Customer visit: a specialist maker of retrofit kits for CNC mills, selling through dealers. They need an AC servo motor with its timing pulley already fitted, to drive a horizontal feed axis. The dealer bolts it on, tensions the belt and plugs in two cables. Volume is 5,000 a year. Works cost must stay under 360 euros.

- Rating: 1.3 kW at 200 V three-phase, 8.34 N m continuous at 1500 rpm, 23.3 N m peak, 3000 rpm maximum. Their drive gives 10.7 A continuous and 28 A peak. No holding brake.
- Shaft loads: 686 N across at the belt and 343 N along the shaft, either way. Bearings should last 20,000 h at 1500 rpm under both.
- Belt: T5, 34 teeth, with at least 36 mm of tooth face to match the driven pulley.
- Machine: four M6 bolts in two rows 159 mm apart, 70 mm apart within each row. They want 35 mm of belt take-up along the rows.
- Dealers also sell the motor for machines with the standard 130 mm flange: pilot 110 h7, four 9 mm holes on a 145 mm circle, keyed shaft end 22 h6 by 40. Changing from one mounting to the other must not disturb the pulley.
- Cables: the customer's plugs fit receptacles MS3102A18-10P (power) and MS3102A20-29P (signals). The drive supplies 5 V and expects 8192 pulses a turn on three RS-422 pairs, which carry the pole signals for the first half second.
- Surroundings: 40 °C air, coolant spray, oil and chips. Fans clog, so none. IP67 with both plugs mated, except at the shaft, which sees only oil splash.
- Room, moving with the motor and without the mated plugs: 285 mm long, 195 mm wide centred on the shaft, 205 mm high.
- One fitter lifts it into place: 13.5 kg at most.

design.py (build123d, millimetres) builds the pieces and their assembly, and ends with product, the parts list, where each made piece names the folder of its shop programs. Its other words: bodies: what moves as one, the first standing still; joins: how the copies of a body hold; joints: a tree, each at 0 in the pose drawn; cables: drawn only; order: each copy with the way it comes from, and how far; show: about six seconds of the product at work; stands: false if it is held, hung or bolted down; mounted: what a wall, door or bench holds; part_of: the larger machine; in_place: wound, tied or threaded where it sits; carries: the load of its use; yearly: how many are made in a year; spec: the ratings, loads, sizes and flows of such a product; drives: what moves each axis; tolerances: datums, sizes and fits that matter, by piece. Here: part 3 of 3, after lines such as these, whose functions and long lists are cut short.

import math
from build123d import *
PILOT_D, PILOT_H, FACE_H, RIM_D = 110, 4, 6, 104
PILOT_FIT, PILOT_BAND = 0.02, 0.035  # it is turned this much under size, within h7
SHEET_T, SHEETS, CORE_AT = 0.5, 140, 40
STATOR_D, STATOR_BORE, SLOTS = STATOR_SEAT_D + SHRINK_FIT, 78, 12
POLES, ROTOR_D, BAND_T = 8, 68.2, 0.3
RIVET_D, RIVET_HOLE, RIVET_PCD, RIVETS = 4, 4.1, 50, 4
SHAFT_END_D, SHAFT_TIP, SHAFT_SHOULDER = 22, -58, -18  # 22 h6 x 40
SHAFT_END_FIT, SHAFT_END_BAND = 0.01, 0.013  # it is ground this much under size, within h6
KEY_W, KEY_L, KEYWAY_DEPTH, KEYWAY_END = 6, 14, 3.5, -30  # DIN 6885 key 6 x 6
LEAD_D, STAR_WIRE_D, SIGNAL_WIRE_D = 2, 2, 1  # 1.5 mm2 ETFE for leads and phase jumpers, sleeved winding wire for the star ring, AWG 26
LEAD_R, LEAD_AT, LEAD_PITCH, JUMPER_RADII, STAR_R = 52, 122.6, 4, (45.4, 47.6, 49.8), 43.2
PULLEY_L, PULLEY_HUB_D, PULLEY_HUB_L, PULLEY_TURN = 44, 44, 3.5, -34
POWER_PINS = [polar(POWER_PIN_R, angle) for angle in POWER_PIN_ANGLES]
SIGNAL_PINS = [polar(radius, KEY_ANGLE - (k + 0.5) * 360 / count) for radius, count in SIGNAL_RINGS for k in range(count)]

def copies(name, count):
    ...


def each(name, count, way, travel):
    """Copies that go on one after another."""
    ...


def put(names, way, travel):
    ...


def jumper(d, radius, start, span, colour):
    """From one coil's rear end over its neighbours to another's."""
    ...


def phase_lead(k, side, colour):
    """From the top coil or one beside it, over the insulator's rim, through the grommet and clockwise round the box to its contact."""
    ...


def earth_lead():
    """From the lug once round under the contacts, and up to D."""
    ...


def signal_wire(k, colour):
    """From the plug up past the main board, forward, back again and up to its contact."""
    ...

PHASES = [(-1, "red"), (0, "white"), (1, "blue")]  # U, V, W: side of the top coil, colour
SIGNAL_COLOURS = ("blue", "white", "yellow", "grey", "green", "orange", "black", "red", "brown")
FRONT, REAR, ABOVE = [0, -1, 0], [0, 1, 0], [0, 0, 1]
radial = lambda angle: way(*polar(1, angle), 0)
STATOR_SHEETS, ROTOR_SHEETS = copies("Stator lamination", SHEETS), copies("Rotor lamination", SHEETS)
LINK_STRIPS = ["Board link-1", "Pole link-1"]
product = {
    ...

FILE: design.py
    # Power rail: 3 x 200 V, 10.7 A and 28 A peak, from the servo amplifier in the machine's cabinet; contacts A to C lead it to the star winding, and D earths the frame.
    # Encoder rail: 5 V, 0.2 A, from the same amplifier by signal contacts H and G; the main board's line driver answers its encoder input by A to F, and J is the screen.
    # The motor has no brake and no fan; the amplifier's breaker and overload trip guard the winding, and the machine's stop button cuts its mains.
    # For half a second after switch-on the three pairs carry the pole signals U, V and W, and from then on A, B and the index, 8192 pulses a turn.
    # The four coils of a phase lie in parallel: jumpers of the leads' 1.5 mm2 link their starts, and a ring joins all twelve ends as the star point.
    "cables": [
        *[phase_lead(k, *phase) for k, phase in enumerate(PHASES)],
        *[jumper(LEAD_D, radius, 90 - side * 360 / SLOTS - k * 90, 90, colour) for (side, colour), radius in zip(PHASES, JUMPER_RADII) for k in range(3)],
        *[jumper(STAR_WIRE_D, STAR_R, 90 - k * 360 / SLOTS, 360 / SLOTS, "black") for k in range(SLOTS - 1)],  # star point
        earth_lead(),
        *[signal_wire(k, colour) for k, colour in enumerate(SIGNAL_COLOURS)],
    ],
    "order": [
        {"group": "stator", "steps": [
            {"put": [STATOR_SHEETS[0]]},
            *[put(sheet, REAR, 2) for sheet in STATOR_SHEETS[1:]],
            put("Slot insulator-1", FRONT, 5), put("Slot insulator-2", REAR, 5),
            put(copies("Slot liner", SLOTS), REAR, 90),
            *[{"put": [coil], "in_place": "wound"} for coil in copies("Coil", SLOTS)],
            put(copies("Slot wedge", SLOTS), REAR, 90),
        ]},
        {"group": "rotor stack", "steps": [
            {"put": ["Balance plate-1"]},
            *each("Rotor lamination", SHEETS, REAR, 2),
            put("Balance plate-2", REAR, 5),
            put(copies("Rotor rivet", RIVETS), REAR, 80),
        ]},
        {"group": "pulley", "steps": [{"put": ["Pulley-1"]}, put("Belt flange-1", REAR, 6)]},
        {"group": "rotor", "steps": [
            {"put": ["Shaft-1"]},
            put("@rotor stack", REAR, 120),
            *[put(magnet, radial(PULLEY_TURN + k * 360 / POLES), 10) for k, magnet in enumerate(copies("Magnet", POLES))],
            {"put": ["Rotor band-1"], "in_place": "wound"},
            put("Bearing retainer-1", FRONT, 90),
            put(["Front bearing inner ring-1", "Front bearing outer ring-1"], FRONT, 85),
            put("Circlip-1", FRONT, 70),
            put(["Rear bearing inner ring-1", "Rear bearing outer ring-1"], REAR, 35),
            put("Front shield-1", FRONT, 85),
            put(copies("Retainer screw", 3), FRONT, 35),
            put("Oil seal-1", FRONT, 65),
            # The pulley is locked on while the shaft's tail is free to stand on an anvil, so no push goes through the bearings or the encoder
            put("Key-1", radial(90 + PULLEY_TURN), 6),
            put("@pulley", FRONT, 42),
            *[put([f"Outer locking ring-{k}", f"Inner locking ring-{k}"], FRONT, 22) for k in (1, 2)],
            put("End flange-1", FRONT, 10), put(copies("Pulley screw", 4), FRONT, 20),
            put("Front O-ring-1", REAR, 140),
        ]},
        {"group": "rear end", "steps": [{"put": ["Rear shield-1"]}, put("Rear O-ring-1", FRONT, 15), put("Wave washer-1", FRONT, 20)]},
        {"group": "detector", "steps": [{"put": ["Detector board-1"]}, put(LINK_STRIPS, REAR, 5)]},
        {"group": "main board", "steps": [{"put": ["Main board-1"]}, put("Emitter-1", FRONT, 6), put("Board socket-1", REAR, 5)]},
        {"group": "encoder", "steps": [
            {"put": ["Encoder housing-1"]},
            put(["Encoder bearing inner ring-2", "Encoder bearing outer ring-2"], FRONT, 13),
            put("Encoder wave washer-1", FRONT, 8),
            put(["Encoder bearing inner ring-1", "Encoder bearing outer ring-1"], FRONT, 7),
            put("Encoder mount-1", FRONT, 10), put(copies("Mount screw", 2), FRONT, 8),
            put("Encoder shaft-1", REAR, 16),
            put("@detector", REAR, 10), put(copies("Detector screw", 2), REAR, 8),
            put("Code disc-1", REAR, 16),
            put("Dust ring-1", REAR, 21),
            put("@main board", REAR, 8), put(copies("Board screw", 4), REAR, 20),
        ]},
        {"group": "cover", "steps": [
            {"put": ["Encoder cover-1"]},
            put("Signal gasket-1", ABOVE, 5),
            put(["Signal receptacle-1", "Signal insert-1", *copies("Signal contact", len(SIGNAL_PINS))], ABOVE, 16),
            put(copies("Receptacle screw", 4), ABOVE, 12),
        ]},
        {"put": ["Frame-1"]},
        put("@stator", FRONT, 112), put("Lead grommet-1", ABOVE, 8),
        put("Dowel-1", FRONT, 10), put("Dowel-2", REAR, 10),
        put("@rotor", FRONT, 145), put(copies("Front screw", 4), FRONT, 20),
        put("@rear end", REAR, 35), put(copies("Rear screw", 4), REAR, 20),
        put("Earth lug-1", ABOVE, 5), put("Earth washer-1", ABOVE, 5), put("Earth screw-1", ABOVE, 8),
        put("Box gasket-1", ABOVE, 8), put("Connector box-1", ABOVE, 8), put("Power gasket-1", ABOVE, 5),
        put(["Power receptacle-1", "Power insert-1", *copies("Power contact", len(POWER_PINS))], ABOVE, 16),
        put(copies("Box screw", 4), ABOVE, 32),
        put("@encoder", REAR, 10), put("Coupling screw-1", REAR, 32), put(copies("Wing screw", 2), REAR, 35),
        put("Cover gasket-1", REAR, 44), put("Board plug-1", ABOVE, 8),
        put("@cover", REAR, 44), put(copies("Cover screw", 4), REAR, 55),
        put("Rating plate-1", ABOVE, 5),
        put("Adapter plate-1", FRONT, 75), put(copies("Motor bolt", 4), REAR, 25),  # its bore passes over the pulley
    ],
    "show": [{"move": {"shaft": 720}, "seconds": 2.5}, {"move": {"shaft": 630}, "seconds": 1}, {"move": {"shaft": 0}, "seconds": 2.5}],
    "tolerances": {
        "Shaft": {"features": [{"at": [0, (SHAFT_END_FIT - SHAFT_END_D) / 2, KEYWAY_END], "size": [SHAFT_END_FIT - SHAFT_END_BAND, SHAFT_END_FIT]}]},  # 22 h6
        "Front shield": {"features": [{"at": [0, (PILOT_FIT - PILOT_D) / 2, -PILOT_H / 2], "size": [PILOT_FIT - PILOT_BAND, PILOT_FIT]}]},  # 110 h7
    },
    "stands": False,
    "mounted": ["Adapter plate-1"],
    "part_of": "feed axis of a CNC machine",  # the belt, its guard and the four bolts in the slots are the machine's
    "carries": [{"on": ["Pulley-1"], "newtons": 686}],  # belt pull
    # IP67 holds with both plugs mated, and not at the shaft's seal
    "spec": {"size": [175, 258, 183], "grams": 12000, "volts": 200, "watts": 1300, "ip": 67,
             "mates": [["Front shield-1", "PCD 145"]], "loads": [{"joint": "shaft", "newton_metres": 23.3}, {"on": "End flange-1", "newtons": 343, "way": REAR}]},
}
